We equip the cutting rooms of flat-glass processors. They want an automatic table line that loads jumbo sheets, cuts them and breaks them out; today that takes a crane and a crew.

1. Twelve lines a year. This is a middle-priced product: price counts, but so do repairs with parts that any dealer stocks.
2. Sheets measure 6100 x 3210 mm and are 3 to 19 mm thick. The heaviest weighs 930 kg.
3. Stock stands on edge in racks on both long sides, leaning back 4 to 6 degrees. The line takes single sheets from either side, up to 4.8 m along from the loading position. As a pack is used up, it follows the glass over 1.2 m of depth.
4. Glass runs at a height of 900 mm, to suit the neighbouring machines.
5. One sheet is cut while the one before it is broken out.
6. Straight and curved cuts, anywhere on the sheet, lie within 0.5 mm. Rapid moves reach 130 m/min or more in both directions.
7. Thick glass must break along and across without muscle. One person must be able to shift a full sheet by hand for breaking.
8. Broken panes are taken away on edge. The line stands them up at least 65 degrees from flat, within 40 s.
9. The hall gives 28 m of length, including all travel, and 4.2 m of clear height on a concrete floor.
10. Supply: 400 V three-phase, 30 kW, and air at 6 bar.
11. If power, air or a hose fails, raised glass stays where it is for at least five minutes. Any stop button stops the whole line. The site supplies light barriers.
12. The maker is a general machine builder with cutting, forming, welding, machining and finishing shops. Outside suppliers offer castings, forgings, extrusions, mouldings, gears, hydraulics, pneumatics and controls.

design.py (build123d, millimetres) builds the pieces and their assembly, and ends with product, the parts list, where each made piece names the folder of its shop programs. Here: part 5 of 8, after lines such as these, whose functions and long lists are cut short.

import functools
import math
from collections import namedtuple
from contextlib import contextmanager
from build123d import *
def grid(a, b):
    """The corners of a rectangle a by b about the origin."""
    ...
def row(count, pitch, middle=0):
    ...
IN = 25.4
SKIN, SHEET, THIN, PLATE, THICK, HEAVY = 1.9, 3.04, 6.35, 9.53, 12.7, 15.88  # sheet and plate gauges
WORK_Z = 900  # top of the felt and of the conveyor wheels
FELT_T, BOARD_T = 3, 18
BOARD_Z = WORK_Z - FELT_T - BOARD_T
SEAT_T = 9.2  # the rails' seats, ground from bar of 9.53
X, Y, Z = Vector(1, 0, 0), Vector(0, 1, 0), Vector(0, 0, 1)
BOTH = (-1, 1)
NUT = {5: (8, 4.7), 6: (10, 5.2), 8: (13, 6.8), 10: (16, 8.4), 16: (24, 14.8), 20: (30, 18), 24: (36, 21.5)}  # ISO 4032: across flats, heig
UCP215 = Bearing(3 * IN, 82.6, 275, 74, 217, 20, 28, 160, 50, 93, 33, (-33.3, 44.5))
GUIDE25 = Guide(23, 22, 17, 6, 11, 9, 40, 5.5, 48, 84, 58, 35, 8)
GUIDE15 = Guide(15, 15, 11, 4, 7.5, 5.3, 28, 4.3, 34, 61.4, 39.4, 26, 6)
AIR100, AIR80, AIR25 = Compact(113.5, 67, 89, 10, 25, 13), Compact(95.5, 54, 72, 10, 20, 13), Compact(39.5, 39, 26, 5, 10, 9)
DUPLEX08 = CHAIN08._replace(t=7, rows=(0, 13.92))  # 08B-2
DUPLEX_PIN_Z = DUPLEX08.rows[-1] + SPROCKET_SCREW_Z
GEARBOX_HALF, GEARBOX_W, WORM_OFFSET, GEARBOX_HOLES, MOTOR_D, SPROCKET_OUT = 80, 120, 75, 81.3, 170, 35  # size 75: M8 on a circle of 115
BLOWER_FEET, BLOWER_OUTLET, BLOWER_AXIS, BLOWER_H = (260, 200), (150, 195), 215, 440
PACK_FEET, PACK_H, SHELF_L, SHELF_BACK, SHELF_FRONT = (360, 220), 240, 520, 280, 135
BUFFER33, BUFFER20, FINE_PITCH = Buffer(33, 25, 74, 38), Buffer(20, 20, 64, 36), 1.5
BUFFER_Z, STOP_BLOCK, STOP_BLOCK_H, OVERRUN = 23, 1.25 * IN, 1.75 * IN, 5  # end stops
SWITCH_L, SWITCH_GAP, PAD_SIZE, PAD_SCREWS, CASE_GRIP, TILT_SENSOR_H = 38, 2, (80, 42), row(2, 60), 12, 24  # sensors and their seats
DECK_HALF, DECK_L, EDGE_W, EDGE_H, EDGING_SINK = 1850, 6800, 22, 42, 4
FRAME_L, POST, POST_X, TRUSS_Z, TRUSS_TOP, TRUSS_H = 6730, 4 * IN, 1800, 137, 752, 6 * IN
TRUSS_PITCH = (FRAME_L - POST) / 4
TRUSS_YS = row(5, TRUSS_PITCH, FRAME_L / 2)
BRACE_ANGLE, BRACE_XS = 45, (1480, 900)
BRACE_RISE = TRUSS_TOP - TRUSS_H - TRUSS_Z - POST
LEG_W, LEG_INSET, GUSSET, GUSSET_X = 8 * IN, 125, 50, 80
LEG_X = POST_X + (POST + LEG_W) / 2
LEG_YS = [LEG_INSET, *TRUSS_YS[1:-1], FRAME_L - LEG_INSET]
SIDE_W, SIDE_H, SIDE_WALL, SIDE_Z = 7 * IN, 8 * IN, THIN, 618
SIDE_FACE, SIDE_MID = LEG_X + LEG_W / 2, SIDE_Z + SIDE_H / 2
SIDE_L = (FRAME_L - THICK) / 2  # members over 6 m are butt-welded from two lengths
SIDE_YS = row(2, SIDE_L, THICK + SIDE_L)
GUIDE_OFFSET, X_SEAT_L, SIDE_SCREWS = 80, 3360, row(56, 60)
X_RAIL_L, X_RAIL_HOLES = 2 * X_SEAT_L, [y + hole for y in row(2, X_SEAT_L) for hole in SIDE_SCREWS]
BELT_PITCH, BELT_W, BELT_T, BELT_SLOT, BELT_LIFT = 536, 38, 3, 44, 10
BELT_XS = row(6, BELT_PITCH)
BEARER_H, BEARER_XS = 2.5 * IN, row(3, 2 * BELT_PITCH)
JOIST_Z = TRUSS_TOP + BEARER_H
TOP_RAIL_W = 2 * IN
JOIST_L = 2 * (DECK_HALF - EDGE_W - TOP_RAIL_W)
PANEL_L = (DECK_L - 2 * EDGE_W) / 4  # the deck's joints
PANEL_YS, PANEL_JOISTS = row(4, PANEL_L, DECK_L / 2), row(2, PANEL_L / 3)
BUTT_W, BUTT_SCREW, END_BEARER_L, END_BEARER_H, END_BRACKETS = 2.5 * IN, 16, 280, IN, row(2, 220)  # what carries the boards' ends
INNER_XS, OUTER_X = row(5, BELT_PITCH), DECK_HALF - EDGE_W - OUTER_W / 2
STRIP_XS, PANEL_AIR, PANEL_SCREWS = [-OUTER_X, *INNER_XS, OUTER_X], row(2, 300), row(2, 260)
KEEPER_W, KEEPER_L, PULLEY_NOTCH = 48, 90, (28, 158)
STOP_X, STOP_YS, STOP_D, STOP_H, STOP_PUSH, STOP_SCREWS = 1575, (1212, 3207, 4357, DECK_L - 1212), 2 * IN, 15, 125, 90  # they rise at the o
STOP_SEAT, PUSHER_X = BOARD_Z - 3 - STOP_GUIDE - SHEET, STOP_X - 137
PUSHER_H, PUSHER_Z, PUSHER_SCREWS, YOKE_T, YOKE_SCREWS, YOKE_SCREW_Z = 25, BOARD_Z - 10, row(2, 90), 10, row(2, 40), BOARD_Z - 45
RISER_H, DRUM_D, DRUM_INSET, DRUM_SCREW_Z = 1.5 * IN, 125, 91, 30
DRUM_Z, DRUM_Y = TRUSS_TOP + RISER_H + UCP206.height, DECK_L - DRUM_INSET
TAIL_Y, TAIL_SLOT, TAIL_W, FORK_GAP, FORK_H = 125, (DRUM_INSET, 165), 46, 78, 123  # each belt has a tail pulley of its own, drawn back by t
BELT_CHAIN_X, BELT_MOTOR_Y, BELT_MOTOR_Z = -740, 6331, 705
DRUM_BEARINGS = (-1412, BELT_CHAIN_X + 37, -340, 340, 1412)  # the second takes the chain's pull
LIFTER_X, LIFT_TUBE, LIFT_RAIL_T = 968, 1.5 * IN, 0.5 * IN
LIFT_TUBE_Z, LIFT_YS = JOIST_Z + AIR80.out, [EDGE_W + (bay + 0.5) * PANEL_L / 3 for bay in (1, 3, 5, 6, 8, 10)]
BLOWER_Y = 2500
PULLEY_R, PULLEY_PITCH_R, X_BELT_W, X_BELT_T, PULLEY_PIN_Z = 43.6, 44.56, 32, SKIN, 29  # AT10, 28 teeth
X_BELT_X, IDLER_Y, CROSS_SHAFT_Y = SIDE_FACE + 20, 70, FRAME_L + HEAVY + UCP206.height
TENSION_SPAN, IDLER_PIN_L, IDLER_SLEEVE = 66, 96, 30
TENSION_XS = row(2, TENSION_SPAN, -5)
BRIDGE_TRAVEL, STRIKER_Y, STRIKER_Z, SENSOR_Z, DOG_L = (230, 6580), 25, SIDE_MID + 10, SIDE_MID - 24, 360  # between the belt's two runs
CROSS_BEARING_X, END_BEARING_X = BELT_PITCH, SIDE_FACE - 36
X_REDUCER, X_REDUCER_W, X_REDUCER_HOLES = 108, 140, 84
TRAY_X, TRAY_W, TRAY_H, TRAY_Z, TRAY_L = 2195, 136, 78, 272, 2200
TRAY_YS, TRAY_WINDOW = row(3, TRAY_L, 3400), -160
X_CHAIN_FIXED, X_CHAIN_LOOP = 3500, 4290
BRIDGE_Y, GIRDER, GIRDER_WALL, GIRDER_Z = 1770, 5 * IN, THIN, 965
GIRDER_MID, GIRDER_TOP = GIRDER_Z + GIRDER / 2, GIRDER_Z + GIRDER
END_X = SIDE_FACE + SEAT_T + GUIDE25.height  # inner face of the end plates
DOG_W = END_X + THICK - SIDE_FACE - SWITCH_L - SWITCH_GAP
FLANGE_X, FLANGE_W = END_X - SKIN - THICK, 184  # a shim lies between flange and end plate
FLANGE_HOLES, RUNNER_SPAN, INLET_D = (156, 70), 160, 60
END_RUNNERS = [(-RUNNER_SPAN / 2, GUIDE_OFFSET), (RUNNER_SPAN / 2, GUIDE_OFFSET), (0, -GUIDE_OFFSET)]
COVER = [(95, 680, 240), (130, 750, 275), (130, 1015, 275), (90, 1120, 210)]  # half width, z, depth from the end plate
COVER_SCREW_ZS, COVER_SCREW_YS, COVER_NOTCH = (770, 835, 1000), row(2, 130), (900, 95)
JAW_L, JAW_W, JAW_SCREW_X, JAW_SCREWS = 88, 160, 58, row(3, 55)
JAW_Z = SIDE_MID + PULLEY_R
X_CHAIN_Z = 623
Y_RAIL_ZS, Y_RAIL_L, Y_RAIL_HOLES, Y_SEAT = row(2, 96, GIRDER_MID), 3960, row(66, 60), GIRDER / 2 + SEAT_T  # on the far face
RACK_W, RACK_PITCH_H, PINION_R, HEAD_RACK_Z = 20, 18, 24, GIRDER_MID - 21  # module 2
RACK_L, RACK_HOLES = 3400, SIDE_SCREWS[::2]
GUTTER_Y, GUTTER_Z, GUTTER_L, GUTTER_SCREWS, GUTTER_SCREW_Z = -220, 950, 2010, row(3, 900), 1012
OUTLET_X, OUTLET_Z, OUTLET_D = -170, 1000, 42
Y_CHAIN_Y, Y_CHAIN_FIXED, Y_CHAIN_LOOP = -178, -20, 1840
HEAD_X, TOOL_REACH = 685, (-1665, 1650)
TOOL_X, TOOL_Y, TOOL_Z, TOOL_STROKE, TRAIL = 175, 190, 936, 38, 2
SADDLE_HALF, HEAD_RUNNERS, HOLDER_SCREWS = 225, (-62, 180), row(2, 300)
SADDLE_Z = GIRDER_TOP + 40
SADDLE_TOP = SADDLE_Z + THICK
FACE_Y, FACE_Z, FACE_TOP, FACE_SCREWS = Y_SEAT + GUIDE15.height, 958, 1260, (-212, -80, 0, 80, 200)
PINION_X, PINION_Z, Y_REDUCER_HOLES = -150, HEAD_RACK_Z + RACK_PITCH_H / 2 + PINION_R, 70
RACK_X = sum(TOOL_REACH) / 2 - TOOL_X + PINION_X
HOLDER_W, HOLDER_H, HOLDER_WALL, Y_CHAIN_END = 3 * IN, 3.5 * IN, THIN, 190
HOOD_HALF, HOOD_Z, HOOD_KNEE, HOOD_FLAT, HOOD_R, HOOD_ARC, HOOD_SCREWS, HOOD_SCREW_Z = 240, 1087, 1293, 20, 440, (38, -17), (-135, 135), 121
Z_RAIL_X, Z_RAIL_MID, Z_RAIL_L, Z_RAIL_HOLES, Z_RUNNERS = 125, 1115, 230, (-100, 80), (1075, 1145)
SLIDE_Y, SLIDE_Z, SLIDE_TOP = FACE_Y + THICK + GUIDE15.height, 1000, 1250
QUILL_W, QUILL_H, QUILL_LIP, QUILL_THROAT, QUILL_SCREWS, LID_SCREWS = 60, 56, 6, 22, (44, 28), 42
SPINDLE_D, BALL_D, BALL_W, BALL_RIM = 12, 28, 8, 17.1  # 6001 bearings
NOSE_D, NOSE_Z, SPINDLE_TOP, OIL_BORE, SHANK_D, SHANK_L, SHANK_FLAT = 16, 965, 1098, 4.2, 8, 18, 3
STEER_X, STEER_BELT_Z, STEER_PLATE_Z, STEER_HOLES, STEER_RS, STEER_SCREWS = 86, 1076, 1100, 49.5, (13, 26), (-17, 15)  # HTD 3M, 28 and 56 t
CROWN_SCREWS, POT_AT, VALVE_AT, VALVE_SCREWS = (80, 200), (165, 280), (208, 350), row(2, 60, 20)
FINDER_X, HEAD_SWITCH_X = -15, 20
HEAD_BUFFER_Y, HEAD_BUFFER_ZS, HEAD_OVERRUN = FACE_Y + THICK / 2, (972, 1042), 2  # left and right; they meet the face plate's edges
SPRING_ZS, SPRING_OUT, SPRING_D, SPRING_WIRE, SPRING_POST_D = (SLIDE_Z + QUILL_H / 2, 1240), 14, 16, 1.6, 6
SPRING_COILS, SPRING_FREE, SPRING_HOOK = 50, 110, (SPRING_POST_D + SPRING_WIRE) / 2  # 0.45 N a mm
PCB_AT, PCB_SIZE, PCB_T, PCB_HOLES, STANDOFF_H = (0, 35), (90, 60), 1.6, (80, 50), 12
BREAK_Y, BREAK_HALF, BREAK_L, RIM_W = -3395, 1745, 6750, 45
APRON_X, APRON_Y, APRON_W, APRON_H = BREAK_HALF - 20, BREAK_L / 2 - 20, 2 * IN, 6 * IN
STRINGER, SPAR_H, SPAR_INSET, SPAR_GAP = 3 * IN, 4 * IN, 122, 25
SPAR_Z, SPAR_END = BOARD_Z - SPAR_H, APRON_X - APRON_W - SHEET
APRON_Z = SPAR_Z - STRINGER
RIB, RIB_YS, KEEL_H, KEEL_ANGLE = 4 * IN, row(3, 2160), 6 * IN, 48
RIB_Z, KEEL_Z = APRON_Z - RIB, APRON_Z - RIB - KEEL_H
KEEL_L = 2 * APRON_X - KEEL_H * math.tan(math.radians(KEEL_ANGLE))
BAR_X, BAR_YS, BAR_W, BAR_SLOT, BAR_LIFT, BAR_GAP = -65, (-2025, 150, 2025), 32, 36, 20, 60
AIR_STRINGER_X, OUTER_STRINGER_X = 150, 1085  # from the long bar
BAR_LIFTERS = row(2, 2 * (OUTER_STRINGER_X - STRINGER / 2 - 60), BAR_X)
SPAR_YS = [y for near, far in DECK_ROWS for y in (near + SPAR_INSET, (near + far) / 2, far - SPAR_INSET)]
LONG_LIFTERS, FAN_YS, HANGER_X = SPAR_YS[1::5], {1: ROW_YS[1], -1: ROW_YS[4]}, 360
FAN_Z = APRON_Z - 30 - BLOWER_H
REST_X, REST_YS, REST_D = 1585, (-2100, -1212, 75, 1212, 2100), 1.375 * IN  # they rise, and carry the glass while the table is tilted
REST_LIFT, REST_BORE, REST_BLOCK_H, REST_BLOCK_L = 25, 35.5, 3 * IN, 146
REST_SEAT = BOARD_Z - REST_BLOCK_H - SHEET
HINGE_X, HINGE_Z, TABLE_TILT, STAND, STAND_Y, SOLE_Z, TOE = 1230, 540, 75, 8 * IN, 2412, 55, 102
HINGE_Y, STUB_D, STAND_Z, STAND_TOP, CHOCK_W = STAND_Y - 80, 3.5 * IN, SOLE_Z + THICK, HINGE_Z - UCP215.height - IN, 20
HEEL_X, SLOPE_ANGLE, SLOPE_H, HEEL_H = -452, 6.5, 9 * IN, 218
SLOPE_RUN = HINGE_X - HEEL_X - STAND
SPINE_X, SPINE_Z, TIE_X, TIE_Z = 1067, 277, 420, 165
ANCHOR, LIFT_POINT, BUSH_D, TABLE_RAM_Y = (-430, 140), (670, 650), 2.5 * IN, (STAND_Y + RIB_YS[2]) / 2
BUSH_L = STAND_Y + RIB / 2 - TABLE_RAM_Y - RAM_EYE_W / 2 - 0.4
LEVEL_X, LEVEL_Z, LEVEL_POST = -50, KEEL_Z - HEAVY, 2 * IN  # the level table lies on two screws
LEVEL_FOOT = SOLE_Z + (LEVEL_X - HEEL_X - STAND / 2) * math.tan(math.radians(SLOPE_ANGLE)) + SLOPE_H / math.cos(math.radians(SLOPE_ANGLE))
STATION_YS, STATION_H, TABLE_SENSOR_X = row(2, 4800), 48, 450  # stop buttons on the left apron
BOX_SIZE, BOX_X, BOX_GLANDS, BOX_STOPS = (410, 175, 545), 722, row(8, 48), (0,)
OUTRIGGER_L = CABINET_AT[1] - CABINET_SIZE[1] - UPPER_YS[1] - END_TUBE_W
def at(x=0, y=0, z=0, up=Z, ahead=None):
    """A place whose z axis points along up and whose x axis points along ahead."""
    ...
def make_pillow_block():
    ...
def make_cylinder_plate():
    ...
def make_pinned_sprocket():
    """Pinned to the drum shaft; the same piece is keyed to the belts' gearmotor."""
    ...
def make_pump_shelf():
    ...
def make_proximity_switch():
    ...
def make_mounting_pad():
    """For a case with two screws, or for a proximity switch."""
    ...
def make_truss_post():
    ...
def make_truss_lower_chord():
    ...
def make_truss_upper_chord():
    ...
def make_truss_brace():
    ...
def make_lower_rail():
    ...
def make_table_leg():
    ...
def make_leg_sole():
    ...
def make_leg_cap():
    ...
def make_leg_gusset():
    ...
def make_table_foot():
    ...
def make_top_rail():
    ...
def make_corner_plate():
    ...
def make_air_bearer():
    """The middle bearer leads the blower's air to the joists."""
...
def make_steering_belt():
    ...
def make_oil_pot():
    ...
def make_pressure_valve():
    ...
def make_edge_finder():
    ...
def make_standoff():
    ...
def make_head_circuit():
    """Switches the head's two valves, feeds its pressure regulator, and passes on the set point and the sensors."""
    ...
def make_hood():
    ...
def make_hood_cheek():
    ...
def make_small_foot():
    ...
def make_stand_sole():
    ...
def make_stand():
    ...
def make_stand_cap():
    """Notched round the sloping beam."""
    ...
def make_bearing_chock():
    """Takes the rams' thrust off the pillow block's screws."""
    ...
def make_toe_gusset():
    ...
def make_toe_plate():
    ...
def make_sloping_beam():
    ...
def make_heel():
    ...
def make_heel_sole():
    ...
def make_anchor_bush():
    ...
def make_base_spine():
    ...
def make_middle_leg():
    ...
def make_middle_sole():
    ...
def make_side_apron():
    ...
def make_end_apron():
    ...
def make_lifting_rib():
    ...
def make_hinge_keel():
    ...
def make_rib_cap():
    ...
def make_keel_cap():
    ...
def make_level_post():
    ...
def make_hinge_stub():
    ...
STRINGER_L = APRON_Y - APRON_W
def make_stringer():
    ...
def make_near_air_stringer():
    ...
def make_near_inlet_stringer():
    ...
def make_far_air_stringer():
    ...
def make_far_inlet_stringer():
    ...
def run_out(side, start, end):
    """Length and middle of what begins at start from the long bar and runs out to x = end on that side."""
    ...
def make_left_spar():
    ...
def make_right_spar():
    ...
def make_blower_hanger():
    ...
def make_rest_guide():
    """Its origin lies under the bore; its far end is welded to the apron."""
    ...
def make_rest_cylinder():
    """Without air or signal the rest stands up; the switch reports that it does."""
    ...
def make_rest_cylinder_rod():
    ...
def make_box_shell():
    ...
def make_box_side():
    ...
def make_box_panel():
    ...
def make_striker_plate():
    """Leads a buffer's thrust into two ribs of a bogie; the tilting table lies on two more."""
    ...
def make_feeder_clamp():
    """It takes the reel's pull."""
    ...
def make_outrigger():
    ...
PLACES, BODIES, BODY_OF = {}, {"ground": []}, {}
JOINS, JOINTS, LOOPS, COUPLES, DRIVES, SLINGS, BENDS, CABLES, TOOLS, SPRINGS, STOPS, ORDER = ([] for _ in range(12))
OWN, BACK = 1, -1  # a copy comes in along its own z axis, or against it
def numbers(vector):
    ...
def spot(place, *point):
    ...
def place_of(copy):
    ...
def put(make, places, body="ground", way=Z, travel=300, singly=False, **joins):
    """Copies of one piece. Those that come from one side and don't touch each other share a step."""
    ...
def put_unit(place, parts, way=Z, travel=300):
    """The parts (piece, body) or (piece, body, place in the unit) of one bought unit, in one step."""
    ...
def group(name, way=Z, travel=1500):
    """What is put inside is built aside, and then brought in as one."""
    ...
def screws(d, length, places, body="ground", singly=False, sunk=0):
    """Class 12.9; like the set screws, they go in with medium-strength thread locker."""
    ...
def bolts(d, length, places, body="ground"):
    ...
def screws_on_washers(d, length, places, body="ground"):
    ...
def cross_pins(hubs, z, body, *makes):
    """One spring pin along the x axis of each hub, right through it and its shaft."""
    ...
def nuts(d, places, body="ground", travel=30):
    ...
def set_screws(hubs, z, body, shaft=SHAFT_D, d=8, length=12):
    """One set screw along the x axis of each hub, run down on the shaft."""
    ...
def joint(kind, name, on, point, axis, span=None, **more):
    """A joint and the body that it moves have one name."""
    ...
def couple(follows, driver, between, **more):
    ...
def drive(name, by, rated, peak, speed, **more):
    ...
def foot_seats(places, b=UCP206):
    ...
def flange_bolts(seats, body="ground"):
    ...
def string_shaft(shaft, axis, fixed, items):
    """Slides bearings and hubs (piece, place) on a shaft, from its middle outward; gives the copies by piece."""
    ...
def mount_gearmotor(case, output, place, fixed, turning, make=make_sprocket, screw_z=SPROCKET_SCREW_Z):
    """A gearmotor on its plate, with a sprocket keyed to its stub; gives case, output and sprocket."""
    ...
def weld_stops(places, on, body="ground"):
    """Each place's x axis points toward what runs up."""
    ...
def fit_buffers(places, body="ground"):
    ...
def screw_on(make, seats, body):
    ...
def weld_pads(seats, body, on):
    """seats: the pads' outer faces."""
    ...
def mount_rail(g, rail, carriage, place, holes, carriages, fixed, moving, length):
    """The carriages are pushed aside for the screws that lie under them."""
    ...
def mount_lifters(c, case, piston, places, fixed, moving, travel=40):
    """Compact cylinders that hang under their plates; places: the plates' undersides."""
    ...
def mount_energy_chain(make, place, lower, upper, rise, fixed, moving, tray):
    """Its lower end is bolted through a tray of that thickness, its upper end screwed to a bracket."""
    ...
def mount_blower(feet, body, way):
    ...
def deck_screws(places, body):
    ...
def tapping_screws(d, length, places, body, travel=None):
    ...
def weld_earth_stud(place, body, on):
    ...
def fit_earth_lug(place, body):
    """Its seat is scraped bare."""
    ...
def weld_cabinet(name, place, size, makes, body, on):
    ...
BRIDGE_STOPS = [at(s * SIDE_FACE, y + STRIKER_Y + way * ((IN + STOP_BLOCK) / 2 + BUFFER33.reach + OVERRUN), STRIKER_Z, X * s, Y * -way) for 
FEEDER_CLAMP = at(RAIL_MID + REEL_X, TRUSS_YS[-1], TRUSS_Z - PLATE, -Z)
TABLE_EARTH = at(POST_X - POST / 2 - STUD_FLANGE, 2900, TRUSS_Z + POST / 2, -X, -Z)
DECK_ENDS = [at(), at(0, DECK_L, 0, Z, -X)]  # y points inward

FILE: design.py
def weld_cutter_frame():
    put(make_truss_lower_chord, Pos(0, TRUSS_YS[0], TRUSS_Z))
    for y in TRUSS_YS:
        put(make_truss_post, [Pos(s * POST_X, y, TRUSS_Z) for s in BOTH], weld=[make_truss_lower_chord] if y == TRUSS_YS[0] else [make_lower_rail])
        if y != TRUSS_YS[-1]:
            put(make_lower_rail, [Pos(s * POST_X, y + TRUSS_PITCH / 2, TRUSS_Z) for s in BOTH], weld=make_truss_post)
    put(make_truss_lower_chord, [Pos(0, y, TRUSS_Z) for y in TRUSS_YS[1:]], weld=make_truss_post)
    put(make_lower_rail, [Pos(x, TRUSS_YS[1] + TRUSS_PITCH / 2, TRUSS_Z) for x in row(2, 660, -BLOWER_OUTLET[0])], weld=make_truss_lower_chord)
    put(make_blower_plate, Pos(-BLOWER_OUTLET[0], BLOWER_Y - BLOWER_OUTLET[1], TRUSS_Z + POST), weld=make_lower_rail)
    braces = [Pos(s * x, y, TRUSS_Z + POST + BRACE_RISE / 2) * Rot(0, 0, 90 + 90 * s * lean) * Rot(0, -BRACE_ANGLE, 0) * Pos(0, 0, -1.5 * IN)
              for y in TRUSS_YS for s in BOTH for x, lean in zip(BRACE_XS, (1, -1)) if lean > 0 or y in (TRUSS_YS[0], TRUSS_YS[-1])]
    put(make_truss_brace, braces, weld=make_truss_lower_chord)
    put(make_truss_upper_chord, [Pos(0, y, TRUSS_TOP - TRUSS_H) for y in TRUSS_YS], weld=[make_truss_post, make_truss_brace])
    legs = [Pos(s * LEG_X, y, 0) for s in BOTH for y in LEG_YS]
    put(make_table_leg, [leg * Pos(0, 0, TRUSS_Z + THICK) for leg in legs], weld=make_truss_post)
    put(make_leg_sole, [leg * Pos(0, 0, TRUSS_Z) for leg in legs], way=-Z, travel=25, weld=make_table_leg)
    put(make_leg_cap, [leg * Pos(0, 0, SIDE_Z - PLATE) for leg in legs], weld=make_table_leg)
    put(make_leg_gusset, [at(s * (LEG_X + GUSSET_X) - way * THIN / 2, y + way * POST / 2, SIDE_Z - PLATE, X * way, Y * way) for s in BOTH for y in LEG_YS for way in BOTH], way=-Z, travel=60, weld=[make_table_leg, make_leg_cap])
    halves = [at(s * (SIDE_FACE - SIDE_W / 2), y, SIDE_MID, Z * s, X * s * -end) * Pos(0, 0, -SIDE_H / 2) for end, y in zip(BOTH, SIDE_YS) for s in BOTH]  # the far ones' holes face inward
    for copy in put(make_side_beam, halves, weld=[make_leg_cap, make_side_beam]):
        x, y, _ = place_of(copy).position
        middle = THICK + SIDE_L + math.copysign(X_SEAT_L / 2, y - FRAME_L / 2)
        seats = put(make_bridge_rail_seat, [at(math.copysign(SIDE_FACE, x), middle, z, X * x) for z in row(2, 2 * GUIDE_OFFSET, SIDE_MID)], way=OWN)
        JOINS.extend([seat, copy, "weld"] for seat in seats)
    weld_stops(BRIDGE_STOPS, make_side_beam)
    inward = DOG_L / 2 - OVERRUN - BUFFER33.stroke
    dogs = [at(s * (SIDE_FACE + DOG_W / 2), y - s * inward, SENSOR_Z - PLATE / 2, Z, Y) for s, y in zip(BOTH, BRIDGE_TRAVEL)]  # the left switch finds the near end, the right one the far end
    for s, dog in zip(BOTH, dogs):
        put(make_switch_dog, dog, way=X * s, weld=make_side_beam)
    weld_pads([FEEDER_CLAMP], "ground", make_truss_lower_chord)
    weld_earth_stud(TABLE_EARTH, "ground", make_lower_rail)
    put(make_tension_cap, [at(s * X_BELT_X, THICK * (s > 0), SIDE_MID, Y * -s, X * s) for s in BOTH], way=-Y, weld=make_side_beam)
    put(make_bearing_cap_plate, [at(s * (SIDE_FACE - SIDE_W / 2), FRAME_L, SIDE_MID, Y, X * s) for s in BOTH], way=Y, weld=make_side_beam)
    put(make_bearing_pad, [at(s * CROSS_BEARING_X, FRAME_L, SIDE_MID, Y) for s in BOTH], way=Y, weld=make_truss_upper_chord)
    put(make_reducer_bracket, at(70, CROSS_SHAFT_Y, SIDE_MID, X), way=Y, weld=make_truss_upper_chord)
    put(make_bearing_riser, [Pos(x, DRUM_Y, TRUSS_TOP) for x in DRUM_BEARINGS], weld=make_truss_upper_chord)
    put(make_fork_cheek, [at(x + dx, 0, TRUSS_TOP, X) for x in BELT_XS for dx in (-FORK_GAP / 2 - THIN, FORK_GAP / 2)], weld=make_truss_upper_chord)
    put(make_fork_back, [at(x, PLATE, TRUSS_TOP, -Y) for x in BELT_XS], weld=make_fork_cheek)
    halves = row(2, FRAME_L / 2 - SHEET, FRAME_L / 2)
    put(make_top_rail, [Pos(s * (JOIST_L + TOP_RAIL_W) / 2, y, JOIST_Z) for y in halves for s in BOTH], weld=[make_truss_post, make_top_rail])
    put(make_far_air_bearer, [Pos(x, y, TRUSS_TOP) for y in halves for x in BEARER_XS[::2]], weld=make_truss_upper_chord)
    put(make_air_bearer, Pos(0, halves[0], TRUSS_TOP), weld=make_truss_upper_chord)
    put(make_far_air_bearer, Pos(0, halves[1], TRUSS_TOP), weld=[make_truss_upper_chord, make_air_bearer])
    ends = [at(s * x, y, z + BEARER_H / 2, way) for s, z in ((-1, JOIST_Z), (0, TRUSS_TOP), (1, JOIST_Z)) for x, y, way in ((POST_X, SHEET, -Y), (JOIST_L / 2, FRAME_L - SHEET, Y))]
    put(make_corner_plate, ends, way=OWN, weld=[make_top_rail, make_air_bearer, make_far_air_bearer])
    for make, (y, z), end in zip((make_middle_sole, make_deck_bracket), ((POST / 2, RIB / 2), (FRAME_L, 0)), DECK_ENDS):  # square plates serve at the near end
        put(make, [at(x + dx, y, TRUSS_TOP + z, X) for x in STRIP_XS for dx in END_BRACKETS], weld=make_truss_upper_chord)
        put(make_end_bearer, [end * Pos(x, BUTT_W / 2, TRUSS_TOP + BRACKET_H) for x in STRIP_XS], weld=make)
    carriers = [make_top_rail, make_air_bearer, make_far_air_bearer]
    put(make_deck_joist, [Pos(0, y, JOIST_Z) for y in row(3, PANEL_L, DECK_L / 2)], weld=make_top_rail)
    put(make_air_joist, [Pos(0, y + dy, JOIST_Z) for y in PANEL_YS for dy in PANEL_JOISTS], weld=carriers)
    put(make_cylinder_plate, [Pos(s * LIFTER_X, y, JOIST_Z) for y in LIFT_YS for s in BOTH], weld=make_far_air_bearer)
    put(make_belt_motor_plate, at(BELT_CHAIN_X + SPROCKET_OUT - PLATE, BELT_MOTOR_Y, BELT_MOTOR_Z, X), way=-Z, weld=[make_truss_upper_chord, make_air_joist])
    put(make_tray_bracket, [at(SIDE_FACE, y, TRAY_Z, -Y) for y in LEG_YS], way=X, weld=make_table_leg)
    put(make_cable_tray, [at(TRAY_X, y, TRAY_Z, Z, Y) for y in TRAY_YS], way=X, weld=[make_tray_bracket, make_cable_tray])
    put(make_tray_bracket, [at(-SIDE_FACE, y, TRAY_Z, Y, -X) for y in LEG_YS[2:]], way=-X, weld=make_table_leg)  # the energy chain's tray
    put(make_cable_tray, [at(-TRAY_X, y, TRAY_Z, Z, Y) for y in TRAY_YS[1:]], way=-X, weld=[make_tray_bracket, make_cable_tray])
    JOINS.append([*put(make_tray_lid, at(TRAY_X, TRAY_YS[0], TRAY_Z + TRAY_H, Z, Y)), "Cable tray-1", "weld"])
    put(make_table_foot, legs, way=-Z, travel=70)


def fit_tail_pulley(name, x):
    """Its two screws tension the belt, and turned unequally they track it."""
    pulley, = put(make_tail_pulley, at(x, TAIL_Y, DRUM_Z, X), name)
    put(make_idler_pin, Pos(x, TAIL_Y, DRUM_Z), way=X, travel=IDLER_PIN_L + 2)
    bolts(10, 180, [at(x + dx, 0, DRUM_Z, -Y) for dx in row(2, TENSION_SPAN)])
    joint("hinge", name, "ground", (x, TAIL_Y, DRUM_Z), X)
    return pulley


def fit_table_belts():
    lifter = mount_lifters(AIR80, make_belt_cylinder, make_belt_cylinder_rod, PLACES[make_cylinder_plate.name][:], "ground", "belt lift", 300)
    motor = mount_gearmotor(make_belt_gearmotor, make_belt_gearmotor_shaft, at(BELT_CHAIN_X + SPROCKET_OUT, BELT_MOTOR_Y, BELT_MOTOR_Z, -X, -Y), "ground", "belt motor",
                            make_pinned_sprocket, DUPLEX_PIN_Z)
    blocks, driver = [at(x, DRUM_Y, DRUM_Z, X) for x in DRUM_BEARINGS], at(BELT_CHAIN_X, DRUM_Y, DRUM_Z, -X, Z)
    drums = [at(x, DRUM_Y, DRUM_Z, -X if x == BELT_XS[1] else X, Z) for x in BELT_XS]  # the second has its hub away from the sprocket
    with group("belts shaft"):
        shaft, = put(make_drum_shaft, Pos(0, DRUM_Y, DRUM_Z), "belts")
        found = string_shaft(shaft, X, "ground", [*[(make_pillow_block, p) for p in blocks], *[(make_belt_drum, p) for p in drums], (make_pinned_sprocket, driver * Rot(0, 0, 90))])
        set_screws(drums, DRUM_SCREW_Z, "belts")
        cross_pins([driver], DUPLEX_PIN_Z, "belts", make_drum_shaft, make_pinned_sprocket)
    flange_bolts(foot_seats(blocks))
    joint("hinge", "belts", "ground", (0, DRUM_Y, DRUM_Z), X)
    tails = [fit_tail_pulley(f"tail pulley {k}", x) for k, x in enumerate(BELT_XS, 1)]
    chain, = put(make_belt_chain, at(BELT_CHAIN_X - DUPLEX08.rows[-1], BELT_MOTOR_Y, BELT_MOTOR_Z, X), way="threaded")
    with group("belt lift frame"):
        rail_z = LIFT_TUBE_Z + LIFT_TUBE + THICK
        put(make_lift_tube, Pos(0, LIFT_YS[0], LIFT_TUBE_Z), "belt lift")
        put(make_lift_spacer, [Pos(x, LIFT_YS[0], rail_z - THICK) for x in BELT_XS], "belt lift", weld=make_lift_tube)
        rails = put(make_lift_rail, [Pos(x, DECK_L / 2, rail_z) for x in BELT_XS], "belt lift", weld=make_lift_spacer)
        put(make_lift_spacer, [Pos(x, y, rail_z - THICK) for x in BELT_XS for y in LIFT_YS[1:]], "belt lift", -Z, weld=make_lift_rail)
        put(make_lift_tube, [Pos(0, y, LIFT_TUBE_Z) for y in LIFT_YS[1:]], "belt lift", -Z, weld=make_lift_spacer)
    screws(12, 20, [Pos(s * LIFTER_X, y, LIFT_TUBE_Z + 3) for y in LIFT_YS for s in BOTH], "belt lift")
    belts = put(make_table_belt, [at(x, 0, DRUM_Z, X) for x in BELT_XS], way="threaded")
    BENDS.extend(map(list, zip(belts, rails)))
    joint("slide", "belt lift", "ground", (LIFTER_X, LIFT_YS[0], JOIST_Z), Z, (0, BELT_LIFT))
    couple("belt motor", "belts", [motor[2], found[make_pinned_sprocket][0]], belt=chain)
    for belt, tail, head in zip(belts, tails, sorted(found[make_belt_drum], key=lambda copy: place_of(copy).position.X)):
        couple(BODY_OF[tail], "belts", [tail, head], belt=belt)
    drive("belts", motor[:2], 230, 460, 420)  # 70 rpm: 28 m/min, as the loader's wheels; a full sheet drags with 146 N m
    drive("belt lift", lifter, 27000, 34000, 50)  # twelve cylinders


def fit_pop_up(name, under, make, out, body, way):
    """A cylinder on its plate, brought up from below; then its puck is screwed on from above."""
    with group(name + " unit", way, 100):
        parts = put_unit(under, [(make_rest_cylinder, body), (make_rest_cylinder_rod, name, Pos(0, 0, out))])
        put(make_stop_plate, under, body)
        screws(5, 12, [under * Pos(s * AIR25.holes / 2, s * AIR25.holes / 2, SHEET) for s in BOTH], body)
    screws(5, 12, [under * at(x, 0, 0, -Z) for x in row(2, STOP_SCREWS)], body)
    put(make, under * Pos(0, 0, AIR25.out + out), name, Z, 110)
    joint("slide", name, body, under.position, Z, (-out, REST_LIFT - out))
    drive(name, parts, 185, 220, 100)


def fit_sheet_stop(k, y):
    name, pad, under = f"stop push {k}", Pos(PUSHER_X, y, PUSHER_Z), Pos(STOP_X, y, STOP_SEAT)
    with group(name + " unit", [Z * -30, X * 80, Z * -200]):
        parts = put_unit(pad, [(make_stop_pusher, "ground"), (make_stop_pusher_yoke, name)])
        put(make_stop_guide, under * Pos(0, 0, SHEET), name, X, 20)
        screws(5, 20, [at(PUSHER_X + YOKE_X, y + dy, YOKE_SCREW_Z, -X) for dy in YOKE_SCREWS], name)
    tapping_screws(4.8, 50, [pad * at(x, 0, -PUSHER_H, -Z) for x in PUSHER_SCREWS], "ground")
    joint("slide", name, "ground", pad.position, X, (0, STOP_PUSH))
    drive(name, parts, 230, 280, 100)
    fit_pop_up(f"sheet stop {k}", under, make_sheet_stop, REST_LIFT, name, -Z)


def laid(x, y, z, t, turned_over):
    """A board or felt; turned over, its near and far ends change places."""
    return at(x, y, z + t, -Z) if turned_over else Pos(x, y, z)


def lay_outer_strips(lefts, rights, z, t):
    """The last row is the first one, turned over."""
    return [put(makes[k % 3], laid(s * OUTER_X, y, z, t, k == 3))[0] for k, y in enumerate(PANEL_YS) for s, makes in zip(BOTH, (lefts, rights))]

def lay_cutter_deck():
    top, end_rows = BOARD_Z + BOARD_T, [end * Pos(0, PANEL_YS[0], 0) for end in DECK_ENDS]
    put(make_inner_board, [Pos(x, y, BOARD_Z) for y in PANEL_YS[1:-1] for x in INNER_XS])
    put(make_inner_end_board, [end * Pos(x, 0, BOARD_Z) for end in end_rows for x in INNER_XS])
    outer = lay_outer_strips((make_near_outer_board, make_outer_board, make_outer_board), (make_first_stop_board, make_second_stop_board, make_third_stop_board), BOARD_Z, BOARD_T)
    deck_screws([Pos(x + dx, y + dy, top) for x in STRIP_XS for y in PANEL_YS for dx, dy in STRIP_SCREWS], "ground")
    put(make_inner_felt, [at(x, y, top, Z, X * x) for y in PANEL_YS[1:-1] for x in INNER_XS if x])
    put(make_middle_felt, [Pos(0, y, top) for y in PANEL_YS[1:-1]])
    put(make_middle_end_felt, [end * Pos(0, 0, top) for end in end_rows])
    put(make_inner_end_felt, [end * at(x, 0, top + FELT_T * (x < 0), Z * x, X * x) for end in end_rows for x in INNER_XS if x])
    lay_outer_strips((make_near_outer_felt, make_outer_felt, make_outer_felt), (make_first_stop_felt, make_second_stop_felt, make_third_stop_felt), top, FELT_T)
    glue_felts("ground")
    put(make_belt_keeper, [Pos(x - math.copysign(BELT_SLOT + KEEPER_W, x) / 2, y, top) for x in BELT_XS for y in PANEL_YS], glue=[make_inner_board, make_inner_end_board])
    strips = put(make_side_edging, [Pos(s * (DECK_HALF - EDGE_W / 2), y, WORK_Z - EDGE_H) for y in PANEL_YS for s in BOTH])
    JOINS.extend([*pair, "glue"] for pair in zip(strips, outer))
    for end in DECK_ENDS:
        put(make_end_edging, end * at(0, EDGE_W, BOARD_Z, Z, -X))
        deck_screws([end * Pos(x, EDGE_W / 2, WORK_Z - EDGING_SINK) for x in STRIP_XS], "ground")
    for k, y in enumerate(STOP_YS, 1):
        fit_sheet_stop(k, y)


def glue_felts(body):
    """Each felt is glued to the board under it."""
    middle = lambda copy: tuple(round(v, 1) for v in place_of(copy).position)[:2]
    boards = {middle(copy): copy for copy in BODIES[body] if " board-" in copy}
    JOINS.extend([copy, boards[middle(copy)], "glue"] for copy in BODIES[body] if " felt-" in copy)


def fit_bridge_drive():
    blocks = [at(s * x, CROSS_SHAFT_Y, SIDE_MID, X, -Z) for s in BOTH for x in (CROSS_BEARING_X, END_BEARING_X)]
    hubs, reducer = [at(s * X_BELT_X, CROSS_SHAFT_Y, SIDE_MID, X * s) for s in BOTH], at(70, CROSS_SHAFT_Y, SIDE_MID, X, -Z)
    with group("cross shaft set", Y):
        shaft, = put(make_cross_shaft, Pos(0, CROSS_SHAFT_Y, SIDE_MID), "cross shaft")
        servo = put_unit(reducer, [(make_bridge_servo, "ground"), (make_bridge_servo_output, "cross shaft")], X, 2400)
        JOINS.append([servo[1], shaft, "press"])  # slid on, and then pressed by its shrink disc
        pulleys = string_shaft(shaft, X, "ground", [*[(make_pillow_block, p) for p in blocks], *[(make_bridge_pulley, p) for p in hubs]])[make_bridge_pulley]
        cross_pins(hubs, PULLEY_PIN_Z, "cross shaft", make_cross_shaft, make_bridge_pulley)
    flange_bolts(foot_seats(blocks))
    screws(8, 25, [reducer * Pos(x, y, PLATE) for x, y in grid(X_REDUCER_HOLES, X_REDUCER_HOLES)])
    joint("hinge", "cross shaft", "ground", (0, CROSS_SHAFT_Y, SIDE_MID), X)
    for s, name, driver in zip(BOTH, ("left idler", "right idler"), pulleys):
        put(make_idler_pin, Pos(s * (X_BELT_X + sum(TENSION_XS) / 2), IDLER_Y, SIDE_MID), way=X * s)
        screws(10, 90, at(s * (X_BELT_X + TENSION_XS[0]), 0, SIDE_MID, -Y))
        idler, _ = put_unit(at(s * X_BELT_X, IDLER_Y, SIDE_MID, X * s), [(make_bridge_idler, name), (make_bridge_idler_sleeve, "ground")], OWN)
        screws(10, 90, at(s * (X_BELT_X + TENSION_XS[1]), 0, SIDE_MID, -Y))
        belt, = put(make_bridge_belt, at(s * X_BELT_X, 0, SIDE_MID, X), way="threaded")
        joint("hinge", name, "ground", (s * X_BELT_X, IDLER_Y, SIDE_MID), X)
        couple(name, "cross shaft", [idler, driver], belt=belt)
    drive("bridge", servo, 1010, 3030, 2800)  # 9.5 N m x 5 x 0.95 on a pitch radius of 44.56; 168 m/min


def build_cutter():
    weld_cutter_frame()
    fit_earth_lug(TABLE_EARTH, "ground")
    fit_buffers(BRIDGE_STOPS)
    screw_on(make_feeder_clamp, [FEEDER_CLAMP], "ground")
    mount_blower(place_of("Blower plate-1") * Pos(0, 0, PLATE), "ground", X)
    fit_bridge_drive()
    fit_table_belts()
    lay_cutter_deck()


BRIDGE = Pos(0, BRIDGE_Y, 0)
HEAD = Pos(HEAD_X, BRIDGE_Y, 0)
HEAD_SWITCH = HEAD * at(HEAD_SWITCH_X, FACE_Y + THICK, PINION_Z, Y)
X_LOOP, Y_LOOP = at(-TRAY_X, X_CHAIN_LOOP, TRAY_Z + SKIN, Z, Y), BRIDGE * Pos(Y_CHAIN_LOOP, Y_CHAIN_Y, GUTTER_Z + SKIN)


def build_bridge():
    b, ends = "bridge", [BRIDGE * Rot(0, 0, turn) for turn in (180, 0)]
    for s, end in zip(BOTH, ends):
        seats = []
        for z in (GUIDE_OFFSET, -GUIDE_OFFSET):
            runners = [BRIDGE_Y + y - THICK - SIDE_L for y, level in END_RUNNERS if level == z]
            seats += mount_rail(GUIDE25, make_bridge_rail, make_bridge_runner, at(s * (SIDE_FACE + SEAT_T), THICK + SIDE_L, SIDE_MID + z, X * s), X_RAIL_HOLES, runners, "ground", b, 20)
        with group("right bridge end" if s > 0 else "left bridge end", X * s, 300):
            put(make_end_plate, end * at(END_X, 0, 0, X), b)
            put(make_upper_belt_jaw, end * Pos(X_BELT_X, 0, JAW_Z + X_BELT_T), b, X * s, weld=make_end_plate)
            put(make_bridge_striker, end * at(END_X, s * STRIKER_Y, STRIKER_Z, -X), b, OWN, weld=make_end_plate)
            if s < 0:
                put(make_chain_driver, end * Pos(TRAY_X, 0, X_CHAIN_Z - PLATE), b, -X, weld=make_end_plate)
        screws(6, 20, seats, b)
        put(make_lower_belt_jaw, end * Pos(X_BELT_X, 0, JAW_Z - PLATE), b, X * s)
        put(make_jaw_spacer, end * Pos(X_BELT_X + JAW_SCREW_X, 0, JAW_Z), b, X * s)
        screws_on_washers(8, 25, [end * Pos(X_BELT_X + JAW_SCREW_X, y, JAW_Z + X_BELT_T + THIN) for y in JAW_SCREWS], b)
        put(make_proximity_switch, end * at(END_X + THICK, 0, SENSOR_Z, X), b, OWN, 40)
    with group("bridge girder"):
        put(make_bridge_beam, BRIDGE * Pos(0, 0, GIRDER_Z), b)
        put(make_bridge_flange, [end * at(FLANGE_X, 0, GIRDER_MID, X) for end in ends], b, OWN, weld=make_bridge_beam)
        put(make_head_rail_seat, [BRIDGE * at(0, GIRDER / 2, z, Y) for z in Y_RAIL_ZS], b, OWN, weld=make_bridge_beam)
        put(make_bridge_rail_seat, BRIDGE * at(RACK_X, GIRDER / 2, HEAD_RACK_Z, Y), b, OWN, weld=make_bridge_beam)
        inward = DOG_L / 2 - HEAD_OVERRUN - BUFFER20.stroke
        put(make_switch_dog, [BRIDGE * at(x - TOOL_X + HEAD_SWITCH_X - s * inward, GIRDER / 2, PINION_Z, Y) for s, x in zip(BOTH, TOOL_REACH)], b, OWN, weld=make_bridge_beam)
        stop_x = TOOL_REACH[1] - TOOL_X + SADDLE_HALF + HEAD_OVERRUN + BUFFER20.reach
        put(make_head_stop, BRIDGE * at(stop_x + STOP_BLOCK / 2, GIRDER / 2, HEAD_BUFFER_ZS[1], Y, -X), b, OWN, weld=make_bridge_beam)
    put(make_bridge_shim, [end * at(END_X - SKIN, 0, GIRDER_MID, X) for end in ends], b)
    screws(10, 30, [end * at(END_X + THICK, y, GIRDER_MID + z, X) for end in ends for y, z in grid(*FLANGE_HOLES)], b)
    put(make_inlet_grommet, [end * at(END_X + THICK, 0, GIRDER_MID, X) for end in ends], b, OWN, 20)
    put(make_head_buffer, [BRIDGE * at(x, HEAD_BUFFER_Y, z, X * -s) for s, x, z in zip(BOTH, (-END_X, stop_x), HEAD_BUFFER_ZS)], b, OWN, BUFFER20.back + 2)
    rack_place = BRIDGE * at(RACK_X, Y_SEAT, HEAD_RACK_Z, Y)
    put(make_head_rack, rack_place, b, Y)
    screws(6, 20, [rack_place * Pos(x, 0, RACK_W - 7) for x in RACK_HOLES], b)
    for x in row(2, GUTTER_L):
        put(make_chain_gutter, BRIDGE * Pos(x, 0, GUTTER_Z), b, -Y)
        screws(5, 12, [BRIDGE * at(x + dx, -GIRDER / 2 - SKIN, GUTTER_SCREW_Z, -Y) for dx in GUTTER_SCREWS], b)
    put(make_outlet_grommet, BRIDGE * at(OUTLET_X, -GIRDER / 2 - SKIN, OUTLET_Z, -Y), b, OWN, 15)
    mount_energy_chain(make_bridge_energy_chain, X_LOOP, *X_CHAIN, "ground", b, SKIN)
    for s, end in zip(BOTH, ends):
        with group("right end cover" if s > 0 else "left end cover", X * s, 400):
            put(make_cover_front, end * Pos(END_X, 0, 0), b)
            put(make_cover_back, end * Pos(END_X, 0, 0), b, Y * s, weld=make_cover_front)
            put(make_cover_face, end * at(END_X, 0, 0, Z, -Y), b, X * s, weld=[make_cover_front, make_cover_back])
        screws(5, 12, [end * at(END_X + THICK / 2, side * COVER[1][0], z, Y * side) for side in BOTH for z in COVER_SCREW_ZS], b)
        screws(5, 12, [end * Pos(END_X + THICK / 2, y, COVER[-1][1]) for y in COVER_SCREW_YS], b)
    joint("slide", b, "ground", (SIDE_FACE, BRIDGE_Y, SIDE_MID + GUIDE_OFFSET), Y, [y - BRIDGE_Y for y in BRIDGE_TRAVEL])
    couple("cross shaft", b, ["Bridge pulley-2", "Lower belt jaw-2"], belt="Bridge belt-2", ratio=-math.degrees(1 / PULLEY_PITCH_R))


def build_tool_slide():
    t, tool, servo = "tool", HEAD * Pos(TOOL_X, TOOL_Y, 0), HEAD * Pos(STEER_X, TOOL_Y, 0)
    put(make_spindle_housing, tool * Pos(0, 0, SLIDE_Z), t)
    rings = put_unit(tool * Pos(0, 0, SLIDE_Z + QUILL_LIP), [(make_spindle_bearing, t), (make_spindle_bearing_ring, "steering")], Z, 70)[1:]
    put(make_bearing_spacer, tool * Pos(0, 0, SLIDE_Z + QUILL_LIP + BALL_W), t, Z, 70)
    rings += put_unit(tool * Pos(0, 0, SLIDE_Z + QUILL_H - BALL_W), [(make_spindle_bearing, t), (make_spindle_bearing_ring, "steering")], Z, 70)[1:]
    put(make_spindle_lid, tool * Pos(0, 0, SLIDE_Z + QUILL_H), t)
    screws(4, 8, [tool * Pos(0, y, SLIDE_Z + QUILL_H + SHEET) for y in row(2, LID_SCREWS)], t)
    spindle, = put(make_spindle, tool * Pos(0, 0, NOSE_Z), "steering", -Z, 120)
    JOINS.extend([ring, spindle, "press"] for ring in rings)
    put_unit(tool * Pos(0, 0, NOSE_Z), [(make_wheel_holder, "steering"), (make_scoring_wheel, "scoring wheel", at(0, TRAIL, TOOL_Z - NOSE_Z + 2.8, X))], -Z, 30)
    set_screws([tool], NOSE_Z + SHANK_L / 2, "steering", 2 * SHANK_FLAT, 4, 5)
    wheel, = put(make_steering_pulley, tool * Pos(0, 0, STEER_BELT_Z), "steering", Z, 50)
    set_screws([tool], STEER_BELT_Z + 13, "steering", SPINDLE_D, 4, 5)
    put(make_oil_swivel, tool * Pos(0, 0, SPINDLE_TOP), "steering", Z, 20)
    put(make_tool_slide, HEAD * at(0, SLIDE_Y + THICK, 0, -Y), t, -Y)
    screws(5, 20, [HEAD * at(TOOL_X + u, SLIDE_Y, SLIDE_Z + QUILL_H / 2 + v, -Y) for u, v in grid(*QUILL_SCREWS)], t)
    low, high = (spot(HEAD, TOOL_X, SLIDE_Y - SPRING_OUT, z + s * SPRING_HOOK) for s, z in zip(BOTH, SPRING_ZS))
    spring, = put(make_lifting_spring, Pos(low), t, -Y, 30)
    SPRINGS.append({"copy": spring, "from": [t, numbers(low)], "to": ["head", numbers(high)]})
    put(make_spring_post, HEAD * at(TOOL_X, SLIDE_Y, SPRING_ZS[0], -Y), t, OWN, 35)
    put(make_steering_plate, servo * Pos(0, 0, STEER_PLATE_Z), t, Y)
    screws(5, 20, [HEAD * at(STEER_X + u, SLIDE_Y, STEER_PLATE_Z + THICK / 2, -Y) for u in STEER_SCREWS], t)
    joint("slide", t, "head", spot(HEAD, Z_RAIL_X, SLIDE_Y, Z_RUNNERS[0]), Z, (-TOOL_STROKE, 0))
    joint("hinge", "steering", t, spot(tool, 0, 0, SLIDE_Z + QUILL_H / 2), Z)
    joint("hinge", "scoring wheel", "steering", spot(tool, 0, TRAIL, TOOL_Z + 2.8), X)
    TOOLS.append({"on": "Wheel holder-1", "at": numbers(spot(tool, 0, TRAIL, TOOL_Z)), "payload_kg": 0})
    return wheel


def fit_steering_servo(wheel):
    servo, name = HEAD * Pos(STEER_X, TOOL_Y, 0), "steering motor"
    parts = put_unit(servo * Pos(0, 0, STEER_PLATE_Z + THICK), [(make_steering_servo, "tool"), (make_steering_servo_shaft, name)])
    screws(5, 20, [servo * Pos(x, y, STEER_PLATE_Z + THICK + 7) for x, y in grid(STEER_HOLES, STEER_HOLES)], "tool")
    hub = servo * at(0, 0, STEER_BELT_Z, Z, Y)
    pinion, = put(make_steering_pinion, hub, name, -Z, 40)
    set_screws([hub], 13, name, 14, 4, 5)
    belt, = put(make_steering_belt, HEAD * Pos(0, TOOL_Y, STEER_BELT_Z), "tool", "threaded")
    joint("hinge", name, "tool", hub.position, Z)
    couple(name, "steering", [pinion, wheel], belt=belt)
    drive("steering", parts, 2.4, 7.2, 9000)


def build_head():
    h = "head"
    seats = [seat for z in Y_RAIL_ZS for seat in
             mount_rail(GUIDE15, make_head_rail, make_head_runner, BRIDGE * at(0, Y_SEAT, z, Y), Y_RAIL_HOLES, [HEAD_X + x for x in HEAD_RUNNERS], "bridge", h, 18)]
    reducer, hub = HEAD * at(PINION_X, FACE_Y + THICK, PINION_Z, -Y, Z), HEAD * at(PINION_X, Y_SEAT + 2.5, PINION_Z, Y, Z)
    with group("face unit", Y, 300):
        put(make_face_plate, HEAD * at(0, FACE_Y + THICK, 0, -Y), h)
        servo = put_unit(reducer, [(make_head_servo, h), (make_head_servo_shaft, "head pinion")], Y)
        screws(6, 20, [reducer * Pos(x, y, THICK) for x, y in grid(Y_REDUCER_HOLES, Y_REDUCER_HOLES)], h)
        pinion, = put(make_head_pinion, hub, "head pinion", -Y, 50)
        set_screws([hub], 21, "head pinion", 22, 6, 6)
    screws(4, 18, seats, h)
    with group("saddle"):
        put(make_saddle_plate, HEAD * Pos(0, 0, SADDLE_Z), h)
        put(make_chain_holder, HEAD * Pos(0, GUTTER_Y + HOLDER_W / 2, SADDLE_TOP), h)
        screws(6, 20, [HEAD * at(x, GUTTER_Y + HOLDER_W / 2, SADDLE_Z, -Z) for x in HOLDER_SCREWS], h)
    screws(6, 25, [HEAD * at(x, FACE_Y + THICK, SADDLE_Z + THICK / 2, Y) for x in FACE_SCREWS], h)
    posts = [HEAD * Pos(PCB_AT[0] + u, PCB_AT[1] + v, SADDLE_TOP) for u, v in grid(*PCB_HOLES)]
    put(make_standoff, posts, h, Z, 20)
    put(make_head_circuit, HEAD * Pos(*PCB_AT, SADDLE_TOP + STANDOFF_H), h)
    screws(4, 8, [post * Pos(0, 0, STANDOFF_H + PCB_T) for post in posts], h)
    finder = HEAD * at(FINDER_X, FACE_Y + THICK, 1015, Y, -X)
    put(make_edge_finder, finder, h, Y)
    screws(4, 30, [finder * Pos(0, z, 18) for z in row(2, 30)], h)
    put(make_proximity_switch, HEAD_SWITCH, h, OWN, 40)
    seats = mount_rail(GUIDE15, make_tool_rail, make_head_runner, HEAD * at(Z_RAIL_X, FACE_Y + THICK, Z_RAIL_MID, Y, Z), Z_RAIL_HOLES, [z - Z_RAIL_MID for z in Z_RUNNERS], h, "tool", 18)
    with group("tool unit", Y, 300):
        wheel = build_tool_slide()
    screws(4, 18, seats, "tool")
    put(make_spring_post, HEAD * at(TOOL_X, FACE_Y + THICK, SPRING_ZS[1], Y), h, OWN, 35)
    fit_steering_servo(wheel)
    cylinder = HEAD * at(Z_RAIL_X, SLIDE_Y + THICK / 2, FACE_TOP + THICK, -Z)
    with group("crown", Z, 300):
        put(make_crown_plate, HEAD * Pos(0, 0, FACE_TOP), h)
        parts = put_unit(cylinder, [(make_tool_cylinder, h), (make_tool_cylinder_rod, "tool")])
        screws(5, 20, [cylinder * Pos(s * AIR25.holes / 2, -s * AIR25.holes / 2, THICK) for s in BOTH], h)
        put(make_pressure_valve, HEAD * Pos(*VALVE_AT, FACE_TOP), h, -Z)
        screws(5, 20, [HEAD * Pos(VALVE_AT[0], VALVE_AT[1] + y, FACE_TOP + THICK) for y in VALVE_SCREWS], h)
        put(make_oil_pot, HEAD * Pos(*POT_AT, FACE_TOP + THICK), h)
    screws(6, 25, [HEAD * Pos(x, FACE_Y + THICK / 2, FACE_TOP + THICK) for x in CROWN_SCREWS], h)
    mount_energy_chain(make_head_energy_chain, Y_LOOP, *Y_CHAIN, "bridge", h, SKIN)
    with group("head hood", Z, 400):
        put(make_hood, HEAD, h)
        put(make_hood_cheek, HEAD * at(-HOOD_HALF, 0, 0, X), h, -X, weld=make_hood)
        put(make_hood_cheek, HEAD * at(HOOD_HALF - SKIN, 0, 0, X), h, X, weld=make_hood)
    screws(6, 12, [HEAD * at(x, GUTTER_Y - SKIN, HOOD_SCREW_Z, -Y) for x in HOOD_SCREWS], h)
    joint("slide", h, "bridge", spot(HEAD, 0, Y_SEAT, Y_RAIL_ZS[1]), X, [x - TOOL_X - HEAD_X for x in TOOL_REACH])
    couple("head pinion", h, [pinion, "Head rack-1"], ratio=math.degrees(1 / PINION_R), unit=True)
    joint("hinge", "head pinion", h, hub.position, Y)
    drive(h, servo, 560, 1690, 2500)  # 4.8 N m x 3 x 0.94 on a pitch radius of 24; 150 m/min at 3000 rpm
    drive("tool", parts, 245, 295, 300)


BREAK = Pos(0, BREAK_Y, 0)
BOX = BREAK * Pos(BOX_X, -STAND_Y - RIB / 2 - BOX_SIZE[1], SOLE_Z)
TABLE_PACK = BREAK * Pos(HEEL_X - STAND / 2 + SHELF_L / 2, SHELF_BACK + RIB / 2 - STAND_Y, SOLE_Z)
LEVELS = [BREAK * Pos(LEVEL_X, s * STAND_Y, 0) for s in BOTH]
LEVEL_SWITCH = LEVELS[0] * at(-(LEVEL_POST + PAD_SIZE[1]) / 2, 0, LEVEL_Z - SWITCH_GAP - SWITCH_L, -Z, Y)
TABLE_SENSOR = BREAK * at(TABLE_SENSOR_X, RIB_YS[0] + RIB / 2 + PLATE, KEEL_Z + KEEL_H / 2, Y, Z)
STATIONS = [BREAK * at(-APRON_X - PLATE, y, APRON_Z + APRON_H / 2, -X) for y in STATION_YS]


def weld_breakout_base():
    stands, heels = [BREAK * Pos(HINGE_X, s * STAND_Y, 0) for s in BOTH], [BREAK * Pos(HEEL_X, s * STAND_Y, 0) for s in BOTH]
    rise = SLOPE_RUN / 2 * math.tan(math.radians(SLOPE_ANGLE)) + SLOPE_H / 2 / math.cos(math.radians(SLOPE_ANGLE))
    put(make_base_spine, BREAK * Pos(SPINE_X, 0, SPINE_Z))
    put(make_sloping_beam, [heel * Pos((STAND + SLOPE_RUN) / 2, 0, SOLE_Z + rise) * Rot(0, -SLOPE_ANGLE, 0) * Pos(0, 0, -SLOPE_H / 2) for heel in heels], weld=make_base_spine)
    put(make_base_spine, BREAK * Pos(TIE_X, 0, TIE_Z), weld=make_sloping_beam)
    put(make_stand, [stand * Pos(0, 0, STAND_Z) for stand in stands], weld=make_sloping_beam)
    put(make_stand_sole, [stand * Pos(0, 0, SOLE_Z) for stand in stands], way=X, weld=make_stand)
    put(make_stand_cap, [stand * at(0, 0, STAND_TOP + IN * (s < 0), Z * s) for s, stand in zip(BOTH, stands)], weld=make_stand)
    put(make_bearing_chock, [BREAK * Pos(HINGE_X + (UCP215.length + CHOCK_W) / 2, s * HINGE_Y, STAND_TOP + IN) for s in BOTH], weld=make_stand_cap)
    put(make_toe_gusset, [stand * at(-STAND / 2, y, STAND_Z, -Y) for stand in stands for y in row(2, STAND - 18 - THIN, THIN / 2)], way=-X, weld=[make_stand, make_stand_sole])
    put(make_toe_plate, [stand * Pos(4 - (STAND + TOE) / 2, 0, STAND_Z + TOE / 2 - 4) * Rot(0, -45, 0) for stand in stands], way=-X, travel=100, weld=make_toe_gusset)
    put(make_heel, [heel * Pos(0, 0, STAND_Z) for heel in heels], weld=make_sloping_beam)
    put(make_heel_sole, [heel * Pos(0, 0, SOLE_Z) for heel in heels], way=-X, weld=make_heel)
    put(make_heel_sole, [heel * Pos(0, 0, STAND_Z + HEEL_H) for heel in heels], weld=make_heel)  # as a cap; its thread takes a lifting eye
    put(make_anchor_bush, [BREAK * Pos(ANCHOR[0], s * (STAND_Y + (RIB - BUSH_L) / 2), ANCHOR[1]) for s in BOTH], way=Y, weld=make_heel)
    put(make_middle_leg, BREAK * Pos(SPINE_X, 0, STAND_Z), way=X, weld=make_base_spine)
    put(make_middle_sole, BREAK * Pos(SPINE_X, 0, SOLE_Z), way=X, weld=make_middle_leg)
    put(make_level_post, [place * Pos(0, 0, LEVEL_FOOT) for place in LEVELS], weld=make_sloping_beam)
    put(make_mounting_pad, LEVEL_SWITCH * Pos(0, 0, -PLATE), weld=make_level_post)
    put(make_pump_shelf, TABLE_PACK, way=-X, travel=600, weld=make_heel_sole)
    weld_cabinet("control box", BOX, BOX_SIZE, (make_box_shell, make_box_side, make_box_panel), "ground", make_sloping_beam)
    for k, foot in enumerate([*heels, BREAK * Pos(SPINE_X, 0, 0), *[stand * Pos(x, 0, 0) for stand in stands for x in row(2, 200, -60)]]):
        with group(f"small foot {k + 1}", -Z, 50):
            put(make_small_foot, foot)
            nuts(16, foot * Pos(0, 0, SOLE_Z - NUT[16][1]), travel=70)

def weld_breakout_frame(t):
    ribs, spars = [make_lifting_rib], [make_left_spar, make_right_spar]
    stringers = [make_stringer, make_near_air_stringer, make_far_inlet_stringer, make_near_inlet_stringer, make_far_air_stringer]
    put(make_end_apron, BREAK * Pos(0, APRON_W / 2 - APRON_Y, APRON_Z), t)
    for half in BOTH:
        sides = [BREAK * at(s * (APRON_X - APRON_W / 2), half * (APRON_Y - APRON_W / 2) / 2, APRON_Z + APRON_H / 2, Z * s * half, X * s) * Pos(0, 0, -APRON_H / 2) for s in BOTH]
        put(make_side_apron, sides, t, weld=[make_end_apron, make_side_apron])
    put(make_end_apron, BREAK * at(0, APRON_Y - APRON_W / 2, APRON_Z, Z, -X), t, weld=make_side_apron)
    put(make_lifting_rib, [BREAK * Pos(0, y, RIB_Z) for y in RIB_YS], t, -Z, weld=make_side_apron)
    put(make_hinge_keel, [BREAK * Pos(0, y, KEEL_Z) for y in RIB_YS], t, -Z, weld=ribs)
    ends = [BREAK * at(0, y, 0, Z, X * s) for y in RIB_YS for s in BOTH]
    put(make_rib_cap, [end * at(APRON_X, 0, RIB_Z + RIB / 2, X) for end in ends], t, OWN, weld=ribs)
    put(make_keel_cap, [end * Pos(KEEL_L / 2, 0, KEEL_Z + KEEL_H / 2) * Rot(0, KEEL_ANGLE, 0) * at(up=X) for end in ends], t, OWN, weld=make_hinge_keel)
    put(make_hinge_stub, [BREAK * at(HINGE_X, s * (RIB_YS[2] - RIB / 2), HINGE_Z, Y * s) for s in BOTH], t, OWN, weld=make_hinge_keel)
    put(make_anchor_bush, [BREAK * Pos(LIFT_POINT[0], s * (RIB_YS[2] + (BUSH_L - RIB) / 2), LIFT_POINT[1]) for s in BOTH], t, Y, weld=make_lifting_rib)
    halves = [(s, half * STRINGER_L / 2) for s in BOTH for half in BOTH]
    put(make_stringer, [BREAK * Pos(BAR_X + s * OUTER_STRINGER_X, y, APRON_Z) for s, y in halves], t, weld=[*ribs, make_end_apron, make_stringer])
    for k, (s, y) in enumerate(halves):
        put(stringers[k + 1], BREAK * Pos(BAR_X + s * AIR_STRINGER_X, y, APRON_Z), t, weld=[*ribs, make_end_apron, stringers[k]])
    put(make_outrigger, [BREAK * Pos(LEVEL_X, s * (RIB_YS[2] + (RIB + OUTRIGGER_L) / 2), KEEL_Z) for s in BOTH], t, -Z, weld=make_hinge_keel)  # over the rams to the level screws
    put(make_striker_plate, [place * Pos(0, 0, LEVEL_Z) for place in LEVELS], t, -Z, weld=make_outrigger)
    weld_pads([TABLE_SENSOR, *STATIONS], t, [make_hinge_keel, make_side_apron])
    for s, make in zip(BOTH, spars):
        put(make, [BREAK * Pos(run_out(s, SPAR_GAP, SPAR_END)[1], y, SPAR_Z) for y in SPAR_YS], t, weld=stringers)
        caps = [BREAK * at(end, y, SPAR_Z + SPAR_H / 2, X * way, Z) for end, way in ((BAR_X + s * SPAR_GAP, -s), (s * SPAR_END, s)) for y in SPAR_YS]
        put(make_corner_plate, caps, t, weld=[make, make_side_apron])
    put(make_rest_guide, [BREAK * Pos(REST_X, y, REST_SEAT + SHEET) for y in REST_YS], t, weld=make_side_apron)
    put(make_cylinder_plate, [place for y in BAR_YS for place in bar_seats(y)], t, weld=make_stringer)
    put(make_cylinder_plate, bar_seats(), t, -Z, weld=spars)
    put(make_blower_hanger, [BREAK * Pos(BAR_X + s * HANGER_X, y, FAN_Z) for y in FAN_YS.values() for s in BOTH], t, -Z, weld=spars)
    put(make_blower_plate, [BREAK * Pos(BAR_X, y, FAN_Z - PLATE) for y in FAN_YS.values()], t, -Z, weld=make_blower_hanger)


def bar_seats(y=None):
    """The cylinder plates of the cross bar at y, or of the long bar."""
    if y is None:
        return [BREAK * Pos(BAR_X, along, SPAR_Z - PLATE) for along in LONG_LIFTERS]
    return [BREAK * at(x, y, SPAR_Z - PLATE, Z, Y * -s) for s, x in zip(BOTH, BAR_LIFTERS)]
